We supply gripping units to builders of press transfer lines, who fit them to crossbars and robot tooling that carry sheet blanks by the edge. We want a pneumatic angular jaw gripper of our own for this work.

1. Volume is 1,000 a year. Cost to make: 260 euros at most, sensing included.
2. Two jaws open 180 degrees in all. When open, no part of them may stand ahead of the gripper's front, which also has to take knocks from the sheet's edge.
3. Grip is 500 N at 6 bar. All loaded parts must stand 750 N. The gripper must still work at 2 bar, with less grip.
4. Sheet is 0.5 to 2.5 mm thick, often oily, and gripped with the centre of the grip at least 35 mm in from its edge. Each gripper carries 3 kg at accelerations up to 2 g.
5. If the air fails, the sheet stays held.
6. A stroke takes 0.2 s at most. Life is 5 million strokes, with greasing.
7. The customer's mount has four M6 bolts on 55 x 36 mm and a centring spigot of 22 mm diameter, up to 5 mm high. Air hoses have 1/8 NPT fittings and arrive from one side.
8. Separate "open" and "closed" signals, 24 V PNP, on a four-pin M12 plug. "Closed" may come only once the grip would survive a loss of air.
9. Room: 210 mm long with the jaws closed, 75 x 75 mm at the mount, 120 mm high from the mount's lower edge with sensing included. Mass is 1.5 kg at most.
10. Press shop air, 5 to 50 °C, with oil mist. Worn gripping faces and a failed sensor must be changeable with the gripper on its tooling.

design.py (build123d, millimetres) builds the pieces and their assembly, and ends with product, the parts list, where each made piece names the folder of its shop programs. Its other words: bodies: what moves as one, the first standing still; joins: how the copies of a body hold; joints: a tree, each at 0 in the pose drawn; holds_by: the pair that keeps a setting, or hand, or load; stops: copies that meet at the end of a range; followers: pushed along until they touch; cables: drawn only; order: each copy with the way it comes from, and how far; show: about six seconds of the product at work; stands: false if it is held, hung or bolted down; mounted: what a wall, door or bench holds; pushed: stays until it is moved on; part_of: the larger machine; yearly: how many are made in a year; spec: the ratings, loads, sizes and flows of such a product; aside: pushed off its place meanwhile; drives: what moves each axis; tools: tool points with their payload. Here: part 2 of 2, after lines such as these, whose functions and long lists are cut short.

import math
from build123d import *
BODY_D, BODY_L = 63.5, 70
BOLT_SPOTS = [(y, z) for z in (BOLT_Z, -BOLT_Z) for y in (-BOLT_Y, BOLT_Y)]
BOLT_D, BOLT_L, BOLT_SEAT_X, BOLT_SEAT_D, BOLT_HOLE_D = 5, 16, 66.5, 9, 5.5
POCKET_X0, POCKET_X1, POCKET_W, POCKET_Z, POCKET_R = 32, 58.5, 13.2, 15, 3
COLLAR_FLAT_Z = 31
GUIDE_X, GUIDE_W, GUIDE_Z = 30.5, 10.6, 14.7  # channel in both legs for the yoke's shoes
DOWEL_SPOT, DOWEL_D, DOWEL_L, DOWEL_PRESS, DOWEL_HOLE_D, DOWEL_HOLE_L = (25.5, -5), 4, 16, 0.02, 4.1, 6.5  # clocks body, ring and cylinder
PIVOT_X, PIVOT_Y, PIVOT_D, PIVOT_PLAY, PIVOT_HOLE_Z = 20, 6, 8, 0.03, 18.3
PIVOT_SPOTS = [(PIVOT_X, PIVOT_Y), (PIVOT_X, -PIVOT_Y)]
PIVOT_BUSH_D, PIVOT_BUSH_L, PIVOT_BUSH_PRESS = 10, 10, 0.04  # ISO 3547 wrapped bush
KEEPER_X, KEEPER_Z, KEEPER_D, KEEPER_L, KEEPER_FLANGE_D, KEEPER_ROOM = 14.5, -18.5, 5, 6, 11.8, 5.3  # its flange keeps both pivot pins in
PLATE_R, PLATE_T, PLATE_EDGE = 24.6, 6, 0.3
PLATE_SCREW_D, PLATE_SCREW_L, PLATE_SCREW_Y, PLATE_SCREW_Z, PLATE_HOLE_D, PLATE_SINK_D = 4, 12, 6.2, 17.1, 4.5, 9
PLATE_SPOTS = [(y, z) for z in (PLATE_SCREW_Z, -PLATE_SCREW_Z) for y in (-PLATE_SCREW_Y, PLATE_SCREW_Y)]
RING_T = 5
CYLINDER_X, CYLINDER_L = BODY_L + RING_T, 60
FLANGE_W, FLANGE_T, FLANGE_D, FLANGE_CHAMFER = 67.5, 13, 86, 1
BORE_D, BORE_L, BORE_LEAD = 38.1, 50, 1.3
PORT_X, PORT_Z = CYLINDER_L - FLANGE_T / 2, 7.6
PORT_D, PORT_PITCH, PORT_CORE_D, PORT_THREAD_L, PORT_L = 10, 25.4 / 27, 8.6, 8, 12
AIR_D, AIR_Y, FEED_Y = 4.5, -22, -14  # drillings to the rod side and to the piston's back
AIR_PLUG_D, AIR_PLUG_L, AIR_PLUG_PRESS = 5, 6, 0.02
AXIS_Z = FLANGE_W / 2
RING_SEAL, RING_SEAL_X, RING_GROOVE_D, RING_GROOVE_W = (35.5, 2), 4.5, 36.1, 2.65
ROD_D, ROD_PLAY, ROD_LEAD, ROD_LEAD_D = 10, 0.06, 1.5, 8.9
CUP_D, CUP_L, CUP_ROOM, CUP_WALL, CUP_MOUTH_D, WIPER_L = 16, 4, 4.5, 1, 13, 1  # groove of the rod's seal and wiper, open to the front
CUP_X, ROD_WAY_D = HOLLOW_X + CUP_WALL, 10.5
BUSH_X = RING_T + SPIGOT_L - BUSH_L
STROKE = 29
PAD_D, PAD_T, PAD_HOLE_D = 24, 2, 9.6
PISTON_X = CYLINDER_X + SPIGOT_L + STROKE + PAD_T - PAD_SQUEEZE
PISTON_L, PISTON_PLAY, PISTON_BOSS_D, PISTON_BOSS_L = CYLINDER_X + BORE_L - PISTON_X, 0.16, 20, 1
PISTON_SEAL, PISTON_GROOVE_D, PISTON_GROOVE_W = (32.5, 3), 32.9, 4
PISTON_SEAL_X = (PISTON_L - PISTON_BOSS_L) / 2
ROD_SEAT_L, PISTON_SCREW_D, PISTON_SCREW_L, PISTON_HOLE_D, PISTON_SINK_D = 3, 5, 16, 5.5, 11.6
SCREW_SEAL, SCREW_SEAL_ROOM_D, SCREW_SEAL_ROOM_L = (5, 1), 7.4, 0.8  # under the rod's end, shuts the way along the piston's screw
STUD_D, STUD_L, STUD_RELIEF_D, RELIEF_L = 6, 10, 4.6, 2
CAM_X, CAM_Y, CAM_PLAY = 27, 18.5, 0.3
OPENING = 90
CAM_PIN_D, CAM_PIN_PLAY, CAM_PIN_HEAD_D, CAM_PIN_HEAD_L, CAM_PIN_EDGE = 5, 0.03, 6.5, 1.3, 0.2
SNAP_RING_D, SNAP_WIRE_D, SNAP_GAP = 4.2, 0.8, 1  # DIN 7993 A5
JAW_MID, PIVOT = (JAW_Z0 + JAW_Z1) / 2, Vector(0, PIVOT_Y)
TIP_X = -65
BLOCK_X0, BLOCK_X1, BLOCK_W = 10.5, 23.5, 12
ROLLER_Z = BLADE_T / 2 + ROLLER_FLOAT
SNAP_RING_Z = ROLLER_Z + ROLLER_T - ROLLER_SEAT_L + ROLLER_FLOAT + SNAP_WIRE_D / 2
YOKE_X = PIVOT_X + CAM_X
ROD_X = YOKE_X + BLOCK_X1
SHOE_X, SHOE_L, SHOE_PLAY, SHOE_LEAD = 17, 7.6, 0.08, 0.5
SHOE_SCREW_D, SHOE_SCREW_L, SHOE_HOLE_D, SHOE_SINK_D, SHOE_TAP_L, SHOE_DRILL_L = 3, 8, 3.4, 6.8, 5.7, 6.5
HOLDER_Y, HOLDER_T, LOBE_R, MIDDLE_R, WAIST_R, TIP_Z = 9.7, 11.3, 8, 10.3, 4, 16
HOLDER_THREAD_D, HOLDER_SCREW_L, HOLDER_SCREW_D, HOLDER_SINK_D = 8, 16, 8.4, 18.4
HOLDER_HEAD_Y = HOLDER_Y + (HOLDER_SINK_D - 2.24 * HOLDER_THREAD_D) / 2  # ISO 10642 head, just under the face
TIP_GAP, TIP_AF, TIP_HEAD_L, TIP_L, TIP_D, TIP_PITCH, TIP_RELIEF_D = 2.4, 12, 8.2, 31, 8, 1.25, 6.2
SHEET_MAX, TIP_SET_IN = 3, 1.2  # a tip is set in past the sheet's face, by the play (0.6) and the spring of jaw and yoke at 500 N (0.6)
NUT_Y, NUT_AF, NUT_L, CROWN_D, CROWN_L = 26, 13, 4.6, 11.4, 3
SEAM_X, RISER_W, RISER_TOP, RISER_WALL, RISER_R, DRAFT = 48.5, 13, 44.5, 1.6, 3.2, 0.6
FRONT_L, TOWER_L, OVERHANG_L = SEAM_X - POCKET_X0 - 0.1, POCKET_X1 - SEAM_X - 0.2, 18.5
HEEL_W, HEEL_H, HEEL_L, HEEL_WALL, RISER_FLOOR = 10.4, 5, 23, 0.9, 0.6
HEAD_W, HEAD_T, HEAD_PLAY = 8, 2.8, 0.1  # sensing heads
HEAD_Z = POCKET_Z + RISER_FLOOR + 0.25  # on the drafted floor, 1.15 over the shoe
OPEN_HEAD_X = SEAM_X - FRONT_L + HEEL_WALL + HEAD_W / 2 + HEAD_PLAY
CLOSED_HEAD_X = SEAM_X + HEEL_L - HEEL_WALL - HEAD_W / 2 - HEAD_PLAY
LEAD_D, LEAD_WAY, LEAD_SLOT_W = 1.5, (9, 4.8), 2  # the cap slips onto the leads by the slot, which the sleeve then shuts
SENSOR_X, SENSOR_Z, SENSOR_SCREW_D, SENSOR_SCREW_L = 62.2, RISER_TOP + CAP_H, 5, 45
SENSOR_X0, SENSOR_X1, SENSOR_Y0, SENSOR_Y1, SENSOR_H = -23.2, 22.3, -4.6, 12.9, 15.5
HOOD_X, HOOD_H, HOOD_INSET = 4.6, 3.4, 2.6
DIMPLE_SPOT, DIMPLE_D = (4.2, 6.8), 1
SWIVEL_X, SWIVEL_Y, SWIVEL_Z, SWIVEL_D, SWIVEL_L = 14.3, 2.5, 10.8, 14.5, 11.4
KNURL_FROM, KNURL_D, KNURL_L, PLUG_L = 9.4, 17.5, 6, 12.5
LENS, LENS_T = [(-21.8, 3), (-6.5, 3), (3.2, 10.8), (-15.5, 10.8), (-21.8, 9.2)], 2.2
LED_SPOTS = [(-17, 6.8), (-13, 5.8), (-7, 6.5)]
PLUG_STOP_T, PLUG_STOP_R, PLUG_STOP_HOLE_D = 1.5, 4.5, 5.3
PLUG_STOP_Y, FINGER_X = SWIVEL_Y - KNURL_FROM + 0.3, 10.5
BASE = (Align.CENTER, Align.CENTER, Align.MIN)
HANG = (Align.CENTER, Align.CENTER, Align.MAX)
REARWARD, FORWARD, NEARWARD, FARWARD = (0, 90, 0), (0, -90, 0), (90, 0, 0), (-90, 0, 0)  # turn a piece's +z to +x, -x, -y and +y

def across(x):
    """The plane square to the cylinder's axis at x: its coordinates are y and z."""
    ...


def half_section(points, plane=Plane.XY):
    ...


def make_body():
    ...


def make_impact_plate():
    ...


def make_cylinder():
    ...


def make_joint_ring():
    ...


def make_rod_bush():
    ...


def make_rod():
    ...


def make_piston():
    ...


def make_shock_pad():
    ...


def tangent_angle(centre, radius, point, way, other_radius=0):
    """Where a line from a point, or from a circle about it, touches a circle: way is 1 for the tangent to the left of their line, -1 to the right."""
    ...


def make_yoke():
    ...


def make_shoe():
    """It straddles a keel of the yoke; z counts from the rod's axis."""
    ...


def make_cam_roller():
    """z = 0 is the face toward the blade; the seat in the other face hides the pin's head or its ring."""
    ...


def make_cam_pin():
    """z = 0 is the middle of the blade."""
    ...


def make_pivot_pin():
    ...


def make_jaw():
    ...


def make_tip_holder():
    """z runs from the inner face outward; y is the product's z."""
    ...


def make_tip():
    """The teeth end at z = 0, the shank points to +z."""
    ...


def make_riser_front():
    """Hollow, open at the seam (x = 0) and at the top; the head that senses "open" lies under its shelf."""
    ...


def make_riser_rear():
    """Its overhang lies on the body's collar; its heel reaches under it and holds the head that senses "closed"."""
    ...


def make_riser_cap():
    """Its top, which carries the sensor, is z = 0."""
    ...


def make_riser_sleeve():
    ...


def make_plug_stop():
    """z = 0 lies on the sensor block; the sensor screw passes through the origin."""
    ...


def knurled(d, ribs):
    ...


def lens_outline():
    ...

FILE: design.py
def make_sensor_block():
    top = SENSOR_H + HOOD_H
    with BuildPart() as block:
        with Locations((SENSOR_X0, SENSOR_Y0, 0)):
            Box(SENSOR_X1 - SENSOR_X0, SENSOR_Y1 - SENSOR_Y0, SENSOR_H, align=Align.MIN)
        fillet(edges().filter_by(Axis.Z) + edges().group_by(Axis.Z)[-1].sort_by(Axis.X)[:1], 0.5)
        hood = half_section([(SENSOR_Y0, SENSOR_H), (SENSOR_Y1, SENSOR_H), (SENSOR_Y1 - HOOD_INSET, top), (SENSOR_Y0 + HOOD_INSET, top)], across(HOOD_X))
        extrude(hood, SENSOR_X1 - HOOD_X - 0.5)
        with BuildSketch(across(SWIVEL_X)), Locations((SWIVEL_Y, SWIVEL_Z)):
            Circle(SWIVEL_D / 2 + 0.1)
            with Locations((SWIVEL_D / 2 - 1.5, -SWIVEL_D / 2 + 1.5)):
                Rectangle(20, 20, align=(Align.MAX, Align.MIN))
        extrude(amount=SWIVEL_L / 2 + 0.05, both=True, mode=Mode.SUBTRACT)
        extrude(Plane.XY.offset(SENSOR_H) * lens_outline(), -LENS_T, mode=Mode.SUBTRACT)
        Hole(5.3 / 2)
        with Locations(across(SENSOR_X0)), Locations(DIMPLE_SPOT):
            Cylinder(DIMPLE_D / 2, DIMPLE_D, mode=Mode.SUBTRACT)
    return block.part


def make_sensor_lens():
    with BuildPart() as lens:
        extrude(lens_outline(), LENS_T)
        with Locations(*LED_SPOTS):
            Cylinder(1.5, LENS_T - 0.5, align=BASE, mode=Mode.SUBTRACT)
    return lens.part


def make_led():
    with BuildPart() as led:
        Cylinder(1.5, LENS_T - 0.5, align=BASE)
        fillet(edges().sort_by(Axis.Z)[-1], 1)
    return led.part


def make_swivel():
    """The elbow turns about x; the plug stands on it along z."""
    with BuildPart() as swivel:
        Cylinder(SWIVEL_D / 2, SWIVEL_L, rotation=(0, 90, 0))
        fillet(edges().filter_by(GeomType.CIRCLE), 0.6)
        Cylinder(SWIVEL_L / 2 - 0.4, KNURL_FROM, align=BASE)
    return swivel.part


def make_connector():
    """IEC 61076-2-101 M12 x 1 plug, four pins, in front of a knurled collar."""
    with BuildPart() as plug:
        extrude(knurled(KNURL_D, 72), KNURL_L)
        Cylinder(12 / 2, KNURL_L + PLUG_L, align=BASE)
        with Locations((0, 0, KNURL_L + PLUG_L)):
            Cylinder(8.3 / 2, 9, align=HANG, mode=Mode.SUBTRACT)
        with Locations((0, 0, KNURL_L + PLUG_L - 9)), PolarLocations(2.5, 4, 45):
            Cylinder(0.5, 6.5, align=BASE)
    return plug.part


def make_connector_cap():
    with BuildPart() as cap:
        revolve(half_section([(5.99, 0), (8, 0), (8, 1), (7, 1), (7, PLUG_L - 3), (8, PLUG_L - 3), (8, PLUG_L + 0.5), (7.5, PLUG_L + 1), (0, PLUG_L + 1), (0, PLUG_L), (5.99, PLUG_L)], Plane.XZ), Axis.Z)
    return cap.part


def make_sensing_head():
    with BuildPart() as head:
        Box(HEAD_W, HEAD_W, HEAD_T, align=BASE)
        fillet(edges().filter_by(Axis.Z), 1)
    return head.part


def make_port_plug():
    with BuildPart() as plug:
        Cylinder(14.5 / 2, 1.3, align=BASE)
        fillet(edges().sort_by(Axis.Z)[-1], 0.6)
        Cylinder(PORT_D / 2 + 0.045, 6, align=HANG)
        Cylinder(PORT_D / 2 - 1.2, 6, align=HANG, mode=Mode.SUBTRACT)
    return plug.part


def make_lock_nut():
    with BuildPart() as nut:
        with BuildSketch():
            RegularPolygon(NUT_AF / 2, 6, major_radius=False)
        extrude(amount=NUT_L + CROWN_L)
        flat, top = NUT_AF / 2 - 0.1, NUT_L + CROWN_L
        revolve(half_section([(TIP_D / 2, 0), (flat, 0), (flat + 1.3, 0.75), (flat + 1.3, NUT_L - 0.75), (flat, NUT_L), (CROWN_D / 2, NUT_L), (CROWN_D / 2 - 0.1, top - 0.5),
                              (CROWN_D / 2 - 0.6, top), (TIP_D / 2, top)], Plane.XZ), Axis.Z, mode=Mode.INTERSECT)
        with Locations((0, 0, NUT_L + 0.3)), PolarLocations(CROWN_D / 2 - 1, 6):
            Box(4, 0.7, CROWN_L, align=BASE, mode=Mode.SUBTRACT)
    return nut.part


def make_rod_seal():
    """U-cup whose lips point to +z and press on the rod and the groove; the wiper's lip stands out toward -z."""
    inner, outer, mouth = ROD_D / 2, CUP_D / 2, CUP_MOUTH_D / 2 - 0.1
    with BuildPart() as seal:
        revolve(half_section([(inner + 0.1, 0), (inner - 0.15, -WIPER_L), (inner + 0.5, -WIPER_L), (mouth, 0), (outer - 0.1, 0), (outer + 0.25, CUP_L - 0.6), (outer - 0.7, CUP_L),
                              (outer - 1.2, 2), (inner + 1.2, 2), (inner + 0.7, CUP_L), (inner - 0.25, CUP_L - 0.6)], Plane.XZ), Axis.Z)
    return seal.part


def make_pivot_bush():
    with BuildPart() as bush:
        Cylinder((PIVOT_BUSH_D + PIVOT_BUSH_PRESS) / 2, PIVOT_BUSH_L)
        chamfer(edges().filter_by(GeomType.CIRCLE), 0.3)
        Hole(PIVOT_D / 2)
    return bush.part


def make_snap_ring():
    with BuildPart() as ring:
        Torus((SNAP_RING_D + SNAP_WIRE_D) / 2, SNAP_WIRE_D / 2)
        Box(SNAP_RING_D, SNAP_GAP, 2 * SNAP_WIRE_D, align=(Align.MIN, Align.CENTER, Align.CENTER), mode=Mode.SUBTRACT)
    return ring.part


def make_o_ring(bore, cord):
    with BuildPart() as ring:
        Torus((bore + cord) / 2, cord / 2)
    return ring.part


def make_screw(d, length, key, head):
    """Socket screw: head is "cap", "countersunk", or "flanged" for a button head with a flange."""
    tip = [(d / 2, 0.1 * d - length), (0.4 * d, -length), (0, -length)]
    outline = {"cap": [(0, d), (0.85 * d - 0.4, d), (0.85 * d, d - 0.5), (0.85 * d, 0), (d / 2, 0)],
               "countersunk": [(0, 0), (1.12 * d, 0), (d / 2, -0.62 * d)],
               "flanged": [(0, 0.55 * d), (0.5 * d, 0.55 * d), (0.9 * d, 0.2 * d), (KEEPER_FLANGE_D / 2, 0.2 * d), (KEEPER_FLANGE_D / 2, 0), (d / 2, 0)]}[head]
    with BuildPart() as screw:
        revolve(half_section(outline + tip, Plane.XZ), Axis.Z)
        with BuildSketch(Plane.XY.offset(outline[0][1])):
            RegularPolygon(key / 2, 6, major_radius=False)
        extrude(amount=-0.5 * d, mode=Mode.SUBTRACT)
        if head == "cap":
            with BuildSketch(Plane.XY.offset(0.3 * d)):
                Circle(d)
                add(knurled(1.7 * d - 0.02, 36), mode=Mode.SUBTRACT)
            extrude(amount=d, mode=Mode.SUBTRACT)
    return screw.part


def make_dowel(d, length):
    with BuildPart() as dowel:
        Cylinder(d / 2, length, align=BASE)
        chamfer(edges().filter_by(GeomType.CIRCLE), d / 10)
    return dowel.part


def at(x, y=0.0, z=0.0):
    """A point of the product, from its place about the cylinder's axis."""
    return [x, y, AXIS_Z + z]


if __name__ == "__main__":
    jaw, holder, tip, nut = make_jaw(), make_tip_holder(), make_tip(), make_lock_nut()
    roller, cam_pin, snap_ring, pivot_pin, pivot_bush = make_cam_roller(), make_cam_pin(), make_snap_ring(), make_pivot_pin(), make_pivot_bush()
    shoe, shoe_screw = make_shoe(), make_screw(SHOE_SCREW_D, SHOE_SCREW_L, 2, "countersunk")
    plate, head, led, port_plug = make_impact_plate(), make_sensing_head(), make_led(), make_port_plug()
    body_screw, plate_screw = make_screw(BOLT_D, BOLT_L, 4, "cap"), make_screw(PLATE_SCREW_D, PLATE_SCREW_L, 2.5, "countersunk")
    holder_screw = make_screw(HOLDER_THREAD_D, HOLDER_SCREW_L, 5, "countersunk")
    sides = [Location(at(PIVOT_X), (turn, 0, 0)) for turn in (0, 180)]
    cams = [side * Location((CAM_X, CAM_Y, JAW_MID)) for side in sides]
    tip_spots = [(side, z) for side in sides for z in (TIP_Z, -TIP_Z)]
    sensor = Location(at(SENSOR_X, 0, SENSOR_Z))
    elbow = sensor * Location((SWIVEL_X, SWIVEL_Y, SWIVEL_Z), NEARWARD)

    assembly = Compound(children=[
        Location(at(0)) * make_body(),  # Body-1
        Location(at(CYLINDER_X)) * make_cylinder(),  # Cylinder-1
        Location(at(CYLINDER_X, AIR_Y, -PORT_Z), REARWARD) * make_dowel(AIR_PLUG_D, AIR_PLUG_L),  # Air plug-1
        *[Location(at(CYLINDER_X + PORT_X, -FLANGE_W / 2, z), NEARWARD) * port_plug for z in (PORT_Z, -PORT_Z)],  # Port plug
        Location(at(BODY_L)) * make_joint_ring(),  # Joint ring-1
        Location(at(CYLINDER_X + RING_SEAL_X), REARWARD) * make_o_ring(*RING_SEAL),  # Ring seal-1
        Location(at(BODY_L + (RING_T - DOWEL_L) / 2, *DOWEL_SPOT), REARWARD) * make_dowel(DOWEL_D, DOWEL_L),  # Dowel-1
        Location(at(BODY_L + BUSH_X), REARWARD) * make_rod_bush(),  # Rod bush-1
        Location(at(BODY_L + CUP_X), REARWARD) * make_rod_seal(),  # Rod seal-1
        *[Location(at(BOLT_SEAT_X, y, z), FORWARD) * body_screw for y, z in BOLT_SPOTS],  # Body screw
        Location(at(ROD_X), REARWARD) * make_rod(),  # Rod-1
        Location(at(PISTON_X), REARWARD) * make_piston(),  # Piston-1
        Location(at(PISTON_X + PISTON_SEAL_X), REARWARD) * make_o_ring(*PISTON_SEAL),  # Piston seal-1
        Location(at(PISTON_X + ROD_SEAT_L + SCREW_SEAL_ROOM_L / 2), REARWARD) * make_o_ring(*SCREW_SEAL),  # Screw seal-1
        Location(at(PISTON_X - PAD_T), REARWARD) * make_shock_pad(),  # Shock pad-1
        Location(at(PISTON_X + PISTON_L - 0.2), REARWARD) * make_screw(PISTON_SCREW_D, PISTON_SCREW_L, 3, "countersunk"),  # Piston screw-1
        Location(at(YOKE_X)) * make_yoke(),  # Yoke-1
        *[side * Location((CAM_X + SHOE_X, 0, 0)) * shoe for side in sides],  # Guide shoe
        *[side * Location((CAM_X + SHOE_X, 0, GUIDE_Z - (SHOE_SINK_D - 2.24 * SHOE_SCREW_D) / 2)) * shoe_screw for side in sides],  # Shoe screw
        *[cam * Rotation(turn, 0, 0) * Location((0, 0, ROLLER_Z)) * roller for cam in cams for turn in (0, 180)],  # Cam roller
        *[cam * cam_pin for cam in cams],  # Cam pin
        *[cam * Location((0, 0, SNAP_RING_Z)) * snap_ring for cam in cams],  # Snap ring
        *[Location(at(*spot)) * pivot_pin for spot in PIVOT_SPOTS],  # Pivot pin
        Location(at(KEEPER_X, 0, KEEPER_Z), (180, 0, 0)) * make_screw(KEEPER_D, KEEPER_L, 3, "flanged"),  # Keeper screw-1
        *[side * Location((0, PIVOT_Y, JAW_MID)) * pivot_bush for side in sides],  # Pivot bush
        *[side * jaw for side in sides],  # Jaw
        *[side * Location((TIP_X, -HOLDER_Y, 0), NEARWARD) * holder for side in sides],  # Tip holder
        *[side * Location((TIP_X, -HOLDER_HEAD_Y, 0), FARWARD) * holder_screw for side in sides],  # Holder screw
        *[side * Location((TIP_X, -TIP_GAP / 2, z), NEARWARD) * tip for side, z in tip_spots],  # Tip
        *[side * Location((TIP_X, -NUT_Y, z), (90, 0, 30)) * nut for side, z in tip_spots],  # Lock nut
        *[side * Location((-PIVOT_X, 0, 0), (90, -90, 0)) * plate for side in sides],  # Impact plate
        *[Location(at(-PLATE_T, y, z), FORWARD) * plate_screw for y, z in PLATE_SPOTS],  # Plate screw
        Location(at(SEAM_X), (0, 0, 180)) * make_riser_front(),  # Riser front-1
        Location(at(SEAM_X)) * make_riser_rear(),  # Riser rear-1
        Location(at(SEAM_X, 0, SENSOR_Z)) * make_riser_cap(),  # Riser cap-1
        Location(at(SENSOR_X, 0, COLLAR_FLAT_Z)) * make_riser_sleeve(),  # Riser sleeve-1
        *[Location(at(x, 0, HEAD_Z)) * head for x in (OPEN_HEAD_X, CLOSED_HEAD_X)],  # Sensing head
        sensor * make_sensor_block(),  # Sensor block-1
        sensor * Location((0, 0, SENSOR_H - LENS_T)) * make_sensor_lens(),  # Sensor lens-1
        sensor * Location((*LED_SPOTS[0], SENSOR_H - LENS_T)) * led,  # Yellow LED-1
        sensor * Location((*LED_SPOTS[1], SENSOR_H - LENS_T)) * led,  # Green LED-1
        sensor * Location((*LED_SPOTS[2], SENSOR_H - LENS_T)) * led,  # Red LED-1
        elbow * make_swivel(),  # Sensor swivel-1
        elbow * Location((0, 0, KNURL_FROM)) * make_connector(),  # Sensor plug-1
        elbow * Location((0, 0, KNURL_FROM + KNURL_L)) * make_connector_cap(),  # Connector cap-1
        sensor * Location((0, 0, SENSOR_H)) * make_plug_stop(),  # Plug stop-1
        sensor * Location((0, 0, SENSOR_H + PLUG_STOP_T)) * make_screw(SENSOR_SCREW_D, SENSOR_SCREW_L, 4, "cap"),  # Sensor screw-1
    ])

ALUMINIUM, ALLOY, CASE_STEEL = "aluminium 6061-T6", "alloy steel 42CrMo4", "case-hardening steel 16MnCr5"
ANODISED, BLACKENED, CREAM = "#201d1f anodised", "blackened steel", "#f3edcf plastic"
SENSOR = "inductive power-clamp sensor Turck Ni2-K09-BDS-2AP6X3-H1141/S34, 10 to 30 V DC 150 mA, two PNP outputs, swivel M12 plug"
TIP_TURNS = [360 * (y - TIP_GAP / 2) / TIP_PITCH for y in (-TIP_SET_IN, SHEET_MAX / 2)]
NUT_TURNS = 360 * (NUT_Y - HOLDER_Y - HOLDER_T) / TIP_PITCH
PLUG_TURN = 180 - tangent_angle((SWIVEL_Y, SWIVEL_Z), KNURL_FROM, (PLUG_STOP_Y, SENSOR_H + PLUG_STOP_T), 1)  # until the plug's collar meets its stop
TIPS = [(n, jaw, way, way * z) for n, (jaw, way, z) in enumerate([(jaw, way, z) for jaw, way in (("near jaw", 1), ("far jaw", -1)) for z in (TIP_Z, -TIP_Z)], 1)]

ROLLERS = [(n, way * CAM_Y, way * (JAW_MID + face * ROLLER_Z)) for n, (way, face) in enumerate([(way, face) for way in (1, -1) for face in (1, -1)], 1)]


def jaw_steps(n, way):
    out = [0, -way, 0]
    return [{"put": [f"Jaw-{n}"]},
            {"put": [f"Pivot bush-{n}"], "from": [0, 0, way], "travel": 14},
            {"put": [f"Tip holder-{n}"], "from": [0, way, 0], "travel": 10},
            {"put": [f"Holder screw-{n}"], "from": [0, way, 0], "travel": 25},
            {"put": [f"Tip-{2 * n - 1}", f"Tip-{2 * n}"], "from": [0, way, 0], "travel": 30},
            {"put": [f"Lock nut-{2 * n - 1}", f"Lock nut-{2 * n}"], "from": out, "travel": 12}]


def cam_steps(n, way):
    outward, inward = [0, 0, way], [0, 0, -way]
    return [{"put": [f"Cam roller-{2 * n - 1}"], "from": outward, "travel": 20},
            {"put": [f"Cam roller-{2 * n}"], "from": inward, "travel": 30},
            {"put": [f"Cam pin-{n}"], "from": inward, "travel": 38},
            {"put": [f"Snap ring-{n}"], "in_place": "opened"}]


def lead(head_x, way, y):
    """From the sensor block down the riser to a head that lies toward way."""
    return {"d": LEAD_D, "finish": "black rubber", "through": [
        ["frame", at(SEAM_X, y, SENSOR_Z), [0, 0, -1]],
        ["frame", at(SEAM_X, y, POCKET_Z + 9), [0, 0, -1]],
        ["frame", at(head_x - way * HEAD_W / 2, y, HEAD_Z + HEAD_T / 2), [way, 0, 0]]]}


product = {
    "name": "Pneumatic sheet-metal gripper, 180 degree jaws, flange base",
    "yearly": 1000,
    "pieces": {
        "Body": {"folder": "body", "material": ALUMINIUM, "finish": ANODISED},
        "Cylinder": {"folder": "cylinder", "material": ALUMINIUM, "finish": ANODISED},
        "Joint ring": {"folder": "joint_ring", "material": ALUMINIUM, "finish": ANODISED},
        "Rod bush": {"folder": "rod_bush", "material": "phosphor bronze", "finish": "bronze"},
        "Rod": {"folder": "rod", "material": ALLOY, "finish": "chrome", "threads": [{"male": True, "d": STUD_D, "pitch": 1, "from": [0, 0, -STUD_L], "to": [0, 0, -RELIEF_L]}]},
        "Piston": {"folder": "piston", "material": ALUMINIUM, "finish": "aluminium"},
        "Shock pad": {"folder": "shock_pad", "material": "rubber NBR", "finish": "black rubber"},
        "Yoke": {"folder": "yoke", "material": ALLOY, "finish": BLACKENED, "threads": [{"male": False, "d": STUD_D, "pitch": 1, "from": [BLOCK_X1, 0, 0], "to": [BLOCK_X0, 0, 0]}]},
        "Guide shoe": {"folder": "guide_shoe", "material": CASE_STEEL, "finish": "steel"},
        "Cam roller": {"folder": "cam_roller", "material": "bearing steel 100Cr6", "finish": "steel"},
        "Cam pin": {"folder": "cam_pin", "material": CASE_STEEL, "finish": "steel"},
        "Pivot pin": {"folder": "pivot_pin", "material": CASE_STEEL, "finish": "steel"},
        "Jaw": {"folder": "jaw", "material": ALLOY, "finish": BLACKENED},
        "Tip holder": {"folder": "tip_holder", "material": "steel C45", "finish": BLACKENED,
                       "threads": [{"male": False, "d": TIP_D, "pitch": TIP_PITCH, "from": [0, z, 0], "to": [0, z, HOLDER_T]} for z in (TIP_Z, -TIP_Z)]},
        "Tip": {"folder": "tip", "material": CASE_STEEL, "finish": BLACKENED, "threads": [{"male": True, "d": TIP_D, "pitch": TIP_PITCH, "from": [0, 0, TIP_L], "to": [0, 0, TIP_HEAD_L + RELIEF_L]}]},
        "Impact plate": {"folder": "impact_plate", "material": "mild steel S235", "finish": BLACKENED},
        "Plug stop": {"folder": "plug_stop", "material": "mild steel S235", "finish": BLACKENED},
        "Riser front": {"folder": "riser_front", "material": "PA6", "finish": CREAM},
        "Riser rear": {"folder": "riser_rear", "material": "PA6", "finish": CREAM},
        "Riser cap": {"folder": "riser_cap", "material": "PA6", "finish": CREAM},
        "Riser sleeve": {"folder": "riser_sleeve", "material": ALUMINIUM, "finish": "aluminium"},
        "Body screw": {"bought": f"ISO4762 M{BOLT_D}x{BOLT_L}", "finish": BLACKENED},
        "Sensor screw": {"bought": f"ISO4762 M{SENSOR_SCREW_D}x{SENSOR_SCREW_L}", "finish": BLACKENED},
        "Plate screw": {"bought": f"ISO10642 M{PLATE_SCREW_D}x{PLATE_SCREW_L}", "finish": BLACKENED},
        "Holder screw": {"bought": f"ISO10642 M{HOLDER_THREAD_D}x{HOLDER_SCREW_L}", "finish": BLACKENED},
        "Piston screw": {"bought": f"ISO10642 M{PISTON_SCREW_D}x{PISTON_SCREW_L}", "finish": BLACKENED},
        "Shoe screw": {"bought": f"ISO10642 M{SHOE_SCREW_D}x{SHOE_SCREW_L}", "finish": BLACKENED},
        "Keeper screw": {"bought": f"flanged button head socket screw M{KEEPER_D}x{KEEPER_L}, ISO 7380-2", "material": "steel", "finish": BLACKENED, "grams": 2.2,
                         "threads": [{"male": True, "d": KEEPER_D, "pitch": 0.8, "from": [0, 0, 0], "to": [0, 0, -KEEPER_L]}]},
        "Snap ring": {"bought": f"round wire snap ring DIN 7993 A{CAM_PIN_D}", "material": "spring steel", "finish": "steel", "grams": 0.06},
        "Pivot bush": {"bought": f"wrapped steel-backed PTFE plain bush {PIVOT_D} x {PIVOT_BUSH_D} x {PIVOT_BUSH_L}, ISO 3547", "material": "steel", "finish": "zinc steel", "grams": 2},
        "Dowel": {"bought": f"ISO2338 {DOWEL_D}x{DOWEL_L}"},
        "Air plug": {"bought": f"ISO2338 {AIR_PLUG_D}x{AIR_PLUG_L}"},
        "Ring seal": {"bought": "ORING {}x{}".format(*RING_SEAL), "material": "rubber NBR"},
        "Piston seal": {"bought": "ORING {}x{}".format(*PISTON_SEAL), "material": "rubber NBR"},
        "Screw seal": {"bought": "ORING {}x{}".format(*SCREW_SEAL), "material": "rubber NBR"},
        "Rod seal": {"bought": f"pneumatic U-cup rod seal with wiper lip {ROD_D} x {CUP_D} x {CUP_L}, NBR", "material": "rubber NBR", "finish": "black rubber", "grams": 0.6},
        "Lock nut": {"bought": "thin all-metal lock nut M8 with slotted crown", "material": "steel", "finish": "zinc steel", "grams": 4,
                     "threads": [{"male": False, "d": TIP_D, "pitch": TIP_PITCH, "from": [0, 0, 0], "to": [0, 0, NUT_L + CROWN_L]}]},
        "Port plug": {"bought": "push-in shipping plug for 1/8 NPT", "material": "LDPE", "finish": "#2a2624 plastic", "grams": 0.4},
        "Connector cap": {"bought": "push-on dust cap for an M12 plug", "material": "LDPE", "finish": "#f4f3dc plastic", "grams": 1},
        # The heads belong to the sensor and hang on its leads; they are listed apart because they go in at an earlier step
        "Sensing head": {"bought": "inductive sensing head K09 on its lead, 2 mm range", "material": "PBT-GF30", "finish": "yellow plastic", "grams": 1},
        "Sensor block": {"bought": SENSOR, "material": "PBT-GF30", "finish": "#2b2a2c plastic", "grams": 17},
        "Sensor lens": {"bought": SENSOR, "material": "PC", "finish": "clear", "grams": 0.5},
        "Yellow LED": {"bought": SENSOR, "material": "PC", "finish": "yellow plastic", "grams": 0.05},
        "Green LED": {"bought": SENSOR, "material": "PC", "finish": "green plastic", "grams": 0.05},
        "Red LED": {"bought": SENSOR, "material": "PC", "finish": "red plastic", "grams": 0.05},
        "Sensor swivel": {"bought": SENSOR, "material": "PBT-GF30", "finish": "#aab4bc plastic", "grams": 3},
        "Sensor plug": {"bought": SENSOR, "material": "brass", "finish": "nickel", "grams": 12,  # the coupling nut of the press line's cordset goes on its thread
                        "threads": [{"male": True, "d": 12, "pitch": 1, "from": [0, 0, KNURL_L + PLUG_L], "to": [0, 0, KNURL_L + 2]}]},
    },
    "bodies": {
        "frame": ["Body-1"],
        "piston": ["Piston-1", "Piston seal-1", "Screw seal-1", "Shock pad-1", "Piston screw-1", "Rod-1", "Yoke-1",
                   *[f"{piece}-{n}" for piece in ("Guide shoe", "Shoe screw", "Cam pin", "Snap ring") for n in (1, 2)]],
        **{f"roller {n}": [f"Cam roller-{n}"] for n, *_ in ROLLERS},
        "near jaw": ["Jaw-1", "Pivot bush-1", "Tip holder-1", "Holder screw-1"],
        "far jaw": ["Jaw-2", "Pivot bush-2", "Tip holder-2", "Holder screw-2"],
        **{f"tip {n}": [f"Tip-{n}"] for n, *_ in TIPS},
        **{f"nut {n}": [f"Lock nut-{n}"] for n, *_ in TIPS},
        "connector": ["Sensor swivel-1", "Sensor plug-1", "Connector cap-1"],
    },
    "joins": [
        ["Air plug-1", "Cylinder-1", "press"], ["Rod bush-1", "Joint ring-1", "press"], ["Dowel-1", "Joint ring-1", "press"],
        ["Pivot bush-1", "Jaw-1", "press"], ["Pivot bush-2", "Jaw-2", "press"], ["Shock pad-1", "Rod-1", "press"],
        ["Port plug-1", "Cylinder-1", "press"], ["Port plug-2", "Cylinder-1", "press"], ["Connector cap-1", "Sensor plug-1", "press"],
        ["Sensing head-1", "Riser front-1", "snap"], ["Sensing head-2", "Riser rear-1", "snap"],
    ],
    "joints": [
        {"name": "piston", "type": "slide", "on": "frame", "moves": "piston", "at": at(PISTON_X), "axis": [-1, 0, 0], "range": [0, STROKE]},
        {"name": "near jaw", "type": "hinge", "on": "frame", "moves": "near jaw", "at": at(PIVOT_X, PIVOT_Y, JAW_MID), "axis": [0, 0, 1], "range": [0, OPENING]},
        {"name": "far jaw", "type": "hinge", "on": "frame", "moves": "far jaw", "at": at(PIVOT_X, -PIVOT_Y, -JAW_MID), "axis": [0, 0, -1], "range": [0, OPENING]},
        *[{"name": f"roller {n}", "type": "hinge", "on": "piston", "moves": f"roller {n}", "at": at(YOKE_X, y, z), "axis": [0, 0, 1]} for n, y, z in ROLLERS],
        # The tips are set to the sheet and locked by running their nuts down on the holder; as delivered, the nuts stand backed off.
        *[{"name": f"tip {n}", "type": "screw", "on": jaw, "moves": f"tip {n}", "at": at(PIVOT_X + TIP_X, -way * HOLDER_Y, z), "axis": [0, -way, 0],
           "pitch": TIP_PITCH, "range": TIP_TURNS} for n, jaw, way, z in TIPS],
        *[{"name": f"nut {n}", "type": "screw", "on": f"tip {n}", "moves": f"nut {n}", "at": at(PIVOT_X + TIP_X, -way * NUT_Y, z), "axis": [0, way, 0],
           "pitch": TIP_PITCH, "range": [0, NUT_TURNS]} for n, jaw, way, z in TIPS],
        {"name": "connector", "type": "hinge", "on": "frame", "moves": "connector", "at": at(SENSOR_X + SWIVEL_X, SWIVEL_Y, SENSOR_Z + SWIVEL_Z), "axis": [-1, 0, 0],
         "range": [0, PLUG_TURN], "holds_by": ["Sensor swivel-1", "Sensor block-1"]},
    ],
    "stops": [
        {"joint": "piston", "at": 0, "between": ["Piston-1", "Cylinder-1"]},
        {"joint": "piston", "at": STROKE, "between": ["Shock pad-1", "Joint ring-1"]},
        *[{"joint": f"nut {n}", "at": NUT_TURNS, "between": [f"Lock nut-{n}", f"Tip holder-{(n + 1) // 2}"]} for n, *_ in TIPS],
        {"joint": "connector", "at": PLUG_TURN, "between": ["Sensor plug-1", "Plug stop-1"]},
    ],
    "followers": [
        {"joint": "near jaw", "between": ["Jaw-1", "Cam roller-1"], "pushed": True},
        {"joint": "far jaw", "between": ["Jaw-2", "Cam roller-3"], "pushed": True},
    ],
    # At 6 bar the piston pulls the jaws shut with 637 N and pushes them open with 684 N. The rated grip of 500 N takes about 380 N to lock and 275 N to release.
    "drives": [{"joint": "piston", "by": ["Cylinder-1", "Piston-1"], "rated": 637, "peak": 684, "speed": 200}],
    "tools": [{"on": "Tip holder-1", "at": at(PIVOT_X + TIP_X), "payload_kg": 3}],
    # Air: 2 to 6 bar from the press line's 5/2 valve; the upper port opens, the lower one closes. With the air off, the cam stays locked.
    # One rail: 10 to 30 V DC, 150 mA, from the line's controller through the M12 plug (1 plus, 3 minus, 2 "closed", 4 "open").
    # The sensor block drives both heads, each through its own two-core lead. The stop circuit is the press line's.
    # The leads are 95 and 110 long, and their slack lies folded in the riser; they are drawn without it
    "cables": [lead(OPEN_HEAD_X, -1, -1.2), lead(CLOSED_HEAD_X, 1, 1.2)],
    "order": [
        {"put": ["Body-1"]},
        # Jaws, yoke and rollers are put together on the bench, where every fit is in view, and greased with lithium EP2 grease
        {"group": "near jaw", "steps": jaw_steps(1, 1)},
        {"group": "far jaw", "steps": jaw_steps(2, -1)},
        {"group": "jaw pack", "steps": [
            {"put": ["Yoke-1"]},
            {"put": ["@near jaw"], "from": [0, -1, 0], "travel": 70},
            {"put": ["@far jaw"], "from": [0, 1, 0], "travel": 70},
            *cam_steps(1, 1), *cam_steps(2, -1)]},
        {"put": ["@jaw pack"], "from": [-1, 0, 0], "travel": 80},
        {"put": ["Guide shoe-1", "Guide shoe-2"], "from": [1, 0, 0], "travel": 14},
        # The pack is drawn forward until the upper shoe stands in the riser's pocket
        {"put": ["Shoe screw-1"], "from": [0, 0, 1], "travel": 30, "aside": {"Body-1": [12, 0, 0]}},
        {"put": ["Shoe screw-2"], "from": [0, 0, -1], "travel": 30},
        {"put": ["Pivot pin-1", "Pivot pin-2"], "from": [0, 0, -1], "travel": 52},
        {"put": ["Keeper screw-1"], "from": [0, 0, -1], "travel": 22},
        {"group": "ring", "steps": [
            {"put": ["Joint ring-1"]},
            {"put": ["Rod bush-1"], "from": [1, 0, 0], "travel": 10},
            {"put": ["Dowel-1"], "from": [-1, 0, 0], "travel": 14},
            {"put": ["Rod seal-1"], "from": [-1, 0, 0], "travel": 12},
            {"put": ["Ring seal-1"], "from": [1, 0, 0], "travel": 10}]},
        {"put": ["@ring"], "from": [1, 0, 0], "travel": 12},
        {"put": ["Rod-1"], "from": [1, 0, 0], "travel": 28},
        {"put": ["Shock pad-1"], "from": [1, 0, 0], "travel": 8},
        {"group": "piston", "steps": [
            {"put": ["Piston-1"]},
            {"put": ["Screw seal-1"], "from": [-1, 0, 0], "travel": 8},
            {"put": ["Piston seal-1"], "from": [1, 0, 0], "travel": 12}]},
        {"put": ["@piston"], "from": [1, 0, 0], "travel": 8},
        {"put": ["Piston screw-1"], "from": [1, 0, 0], "travel": 20},
        {"group": "cylinder", "steps": [{"put": ["Cylinder-1"]}, {"put": ["Air plug-1"], "from": [-1, 0, 0], "travel": 10}]},
        {"put": ["@cylinder"], "from": [1, 0, 0], "travel": 55},
        {"put": [f"Body screw-{n}" for n in (1, 2, 3, 4)], "from": [-1, 0, 0], "travel": 85},
        {"put": ["Impact plate-1", "Impact plate-2"], "from": [-1, 0, 0], "travel": 10},
        {"put": [f"Plate screw-{n}" for n in (1, 2, 3, 4)], "from": [-1, 0, 0], "travel": 14},
        # The sensor block waits beside the body on its leads until the cap is on; undone in reverse, it comes off whole
        {"group": "rear riser", "steps": [{"put": ["Riser rear-1"]}, {"put": ["Sensing head-2"], "from": [-1, 0, 0], "travel": 25}]},
        {"group": "front riser", "steps": [{"put": ["Riser front-1"]}, {"put": ["Sensing head-1"], "from": [1, 0, 0], "travel": 18}]},
        {"put": ["@rear riser"], "path": [[TOWER_L - HEEL_L - 0.6, 0, 0], [0, 0, 22]]},
        {"put": ["@front riser"], "from": [0, 0, 1], "travel": 32},
        {"put": ["Riser cap-1"], "from": [0, 0, 1], "travel": 8},
        {"put": ["Riser sleeve-1"], "from": [0, 0, 1], "travel": 24},
        {"put": ["Sensor block-1", "Sensor lens-1", "Yellow LED-1", "Green LED-1", "Red LED-1", "Sensor swivel-1", "Sensor plug-1"], "from": [0, 0, 1], "travel": 10},
        {"put": ["Plug stop-1"], "from": [0, 0, 1], "travel": 10},
        {"put": ["Sensor screw-1"], "from": [0, 0, 1], "travel": 52},
        {"put": ["Connector cap-1", "Port plug-1", "Port plug-2"], "from": [0, -1, 0], "travel": 16},
    ],

    "show": [
        {"move": {"piston": STROKE}, "seconds": 3.1, "steady": True},
        {"move": {"piston": 0}, "seconds": 3.1, "steady": True},
    ],
    "stands": False,
    "mounted": ["Cylinder-1"],
    "part_of": "press transfer tooling",
    "spec": {
        "grams": 1200,
        "volts": 24,
        "mates": [["Cylinder-1", "1/8 NPT"], ["Sensor plug-1", "M12x1"]],
        "work": [{"drive": "piston", "by": "fluid", "out": "near jaw", "travel": OPENING, "rated": 637}],
        "loads": [{"in": "Cylinder-1", "bar": 6},
                  *[{"on": f"Tip-{n}", "newtons": 750 / 2, "way": [0, -way, 0], "at": at(PIVOT_X + TIP_X, -way * TIP_GAP / 2, z)} for n, jaw, way, z in TIPS]],
        "flows": [{"of": "air", "bar": 6, "in": at(CYLINDER_X + PORT_X, PORT_THREAD_L - FLANGE_W / 2, PORT_Z), "out": at(CYLINDER_X + BORE_L - PISTON_BOSS_L / 2, 0, PISTON_BOSS_D * 0.7)},
                  {"of": "air", "bar": 6, "in": at(CYLINDER_X + PORT_X, PORT_THREAD_L - FLANGE_W / 2, -PORT_Z), "out": at(PISTON_X - STROKE / 2, 0, ROD_D)}],
    },
}
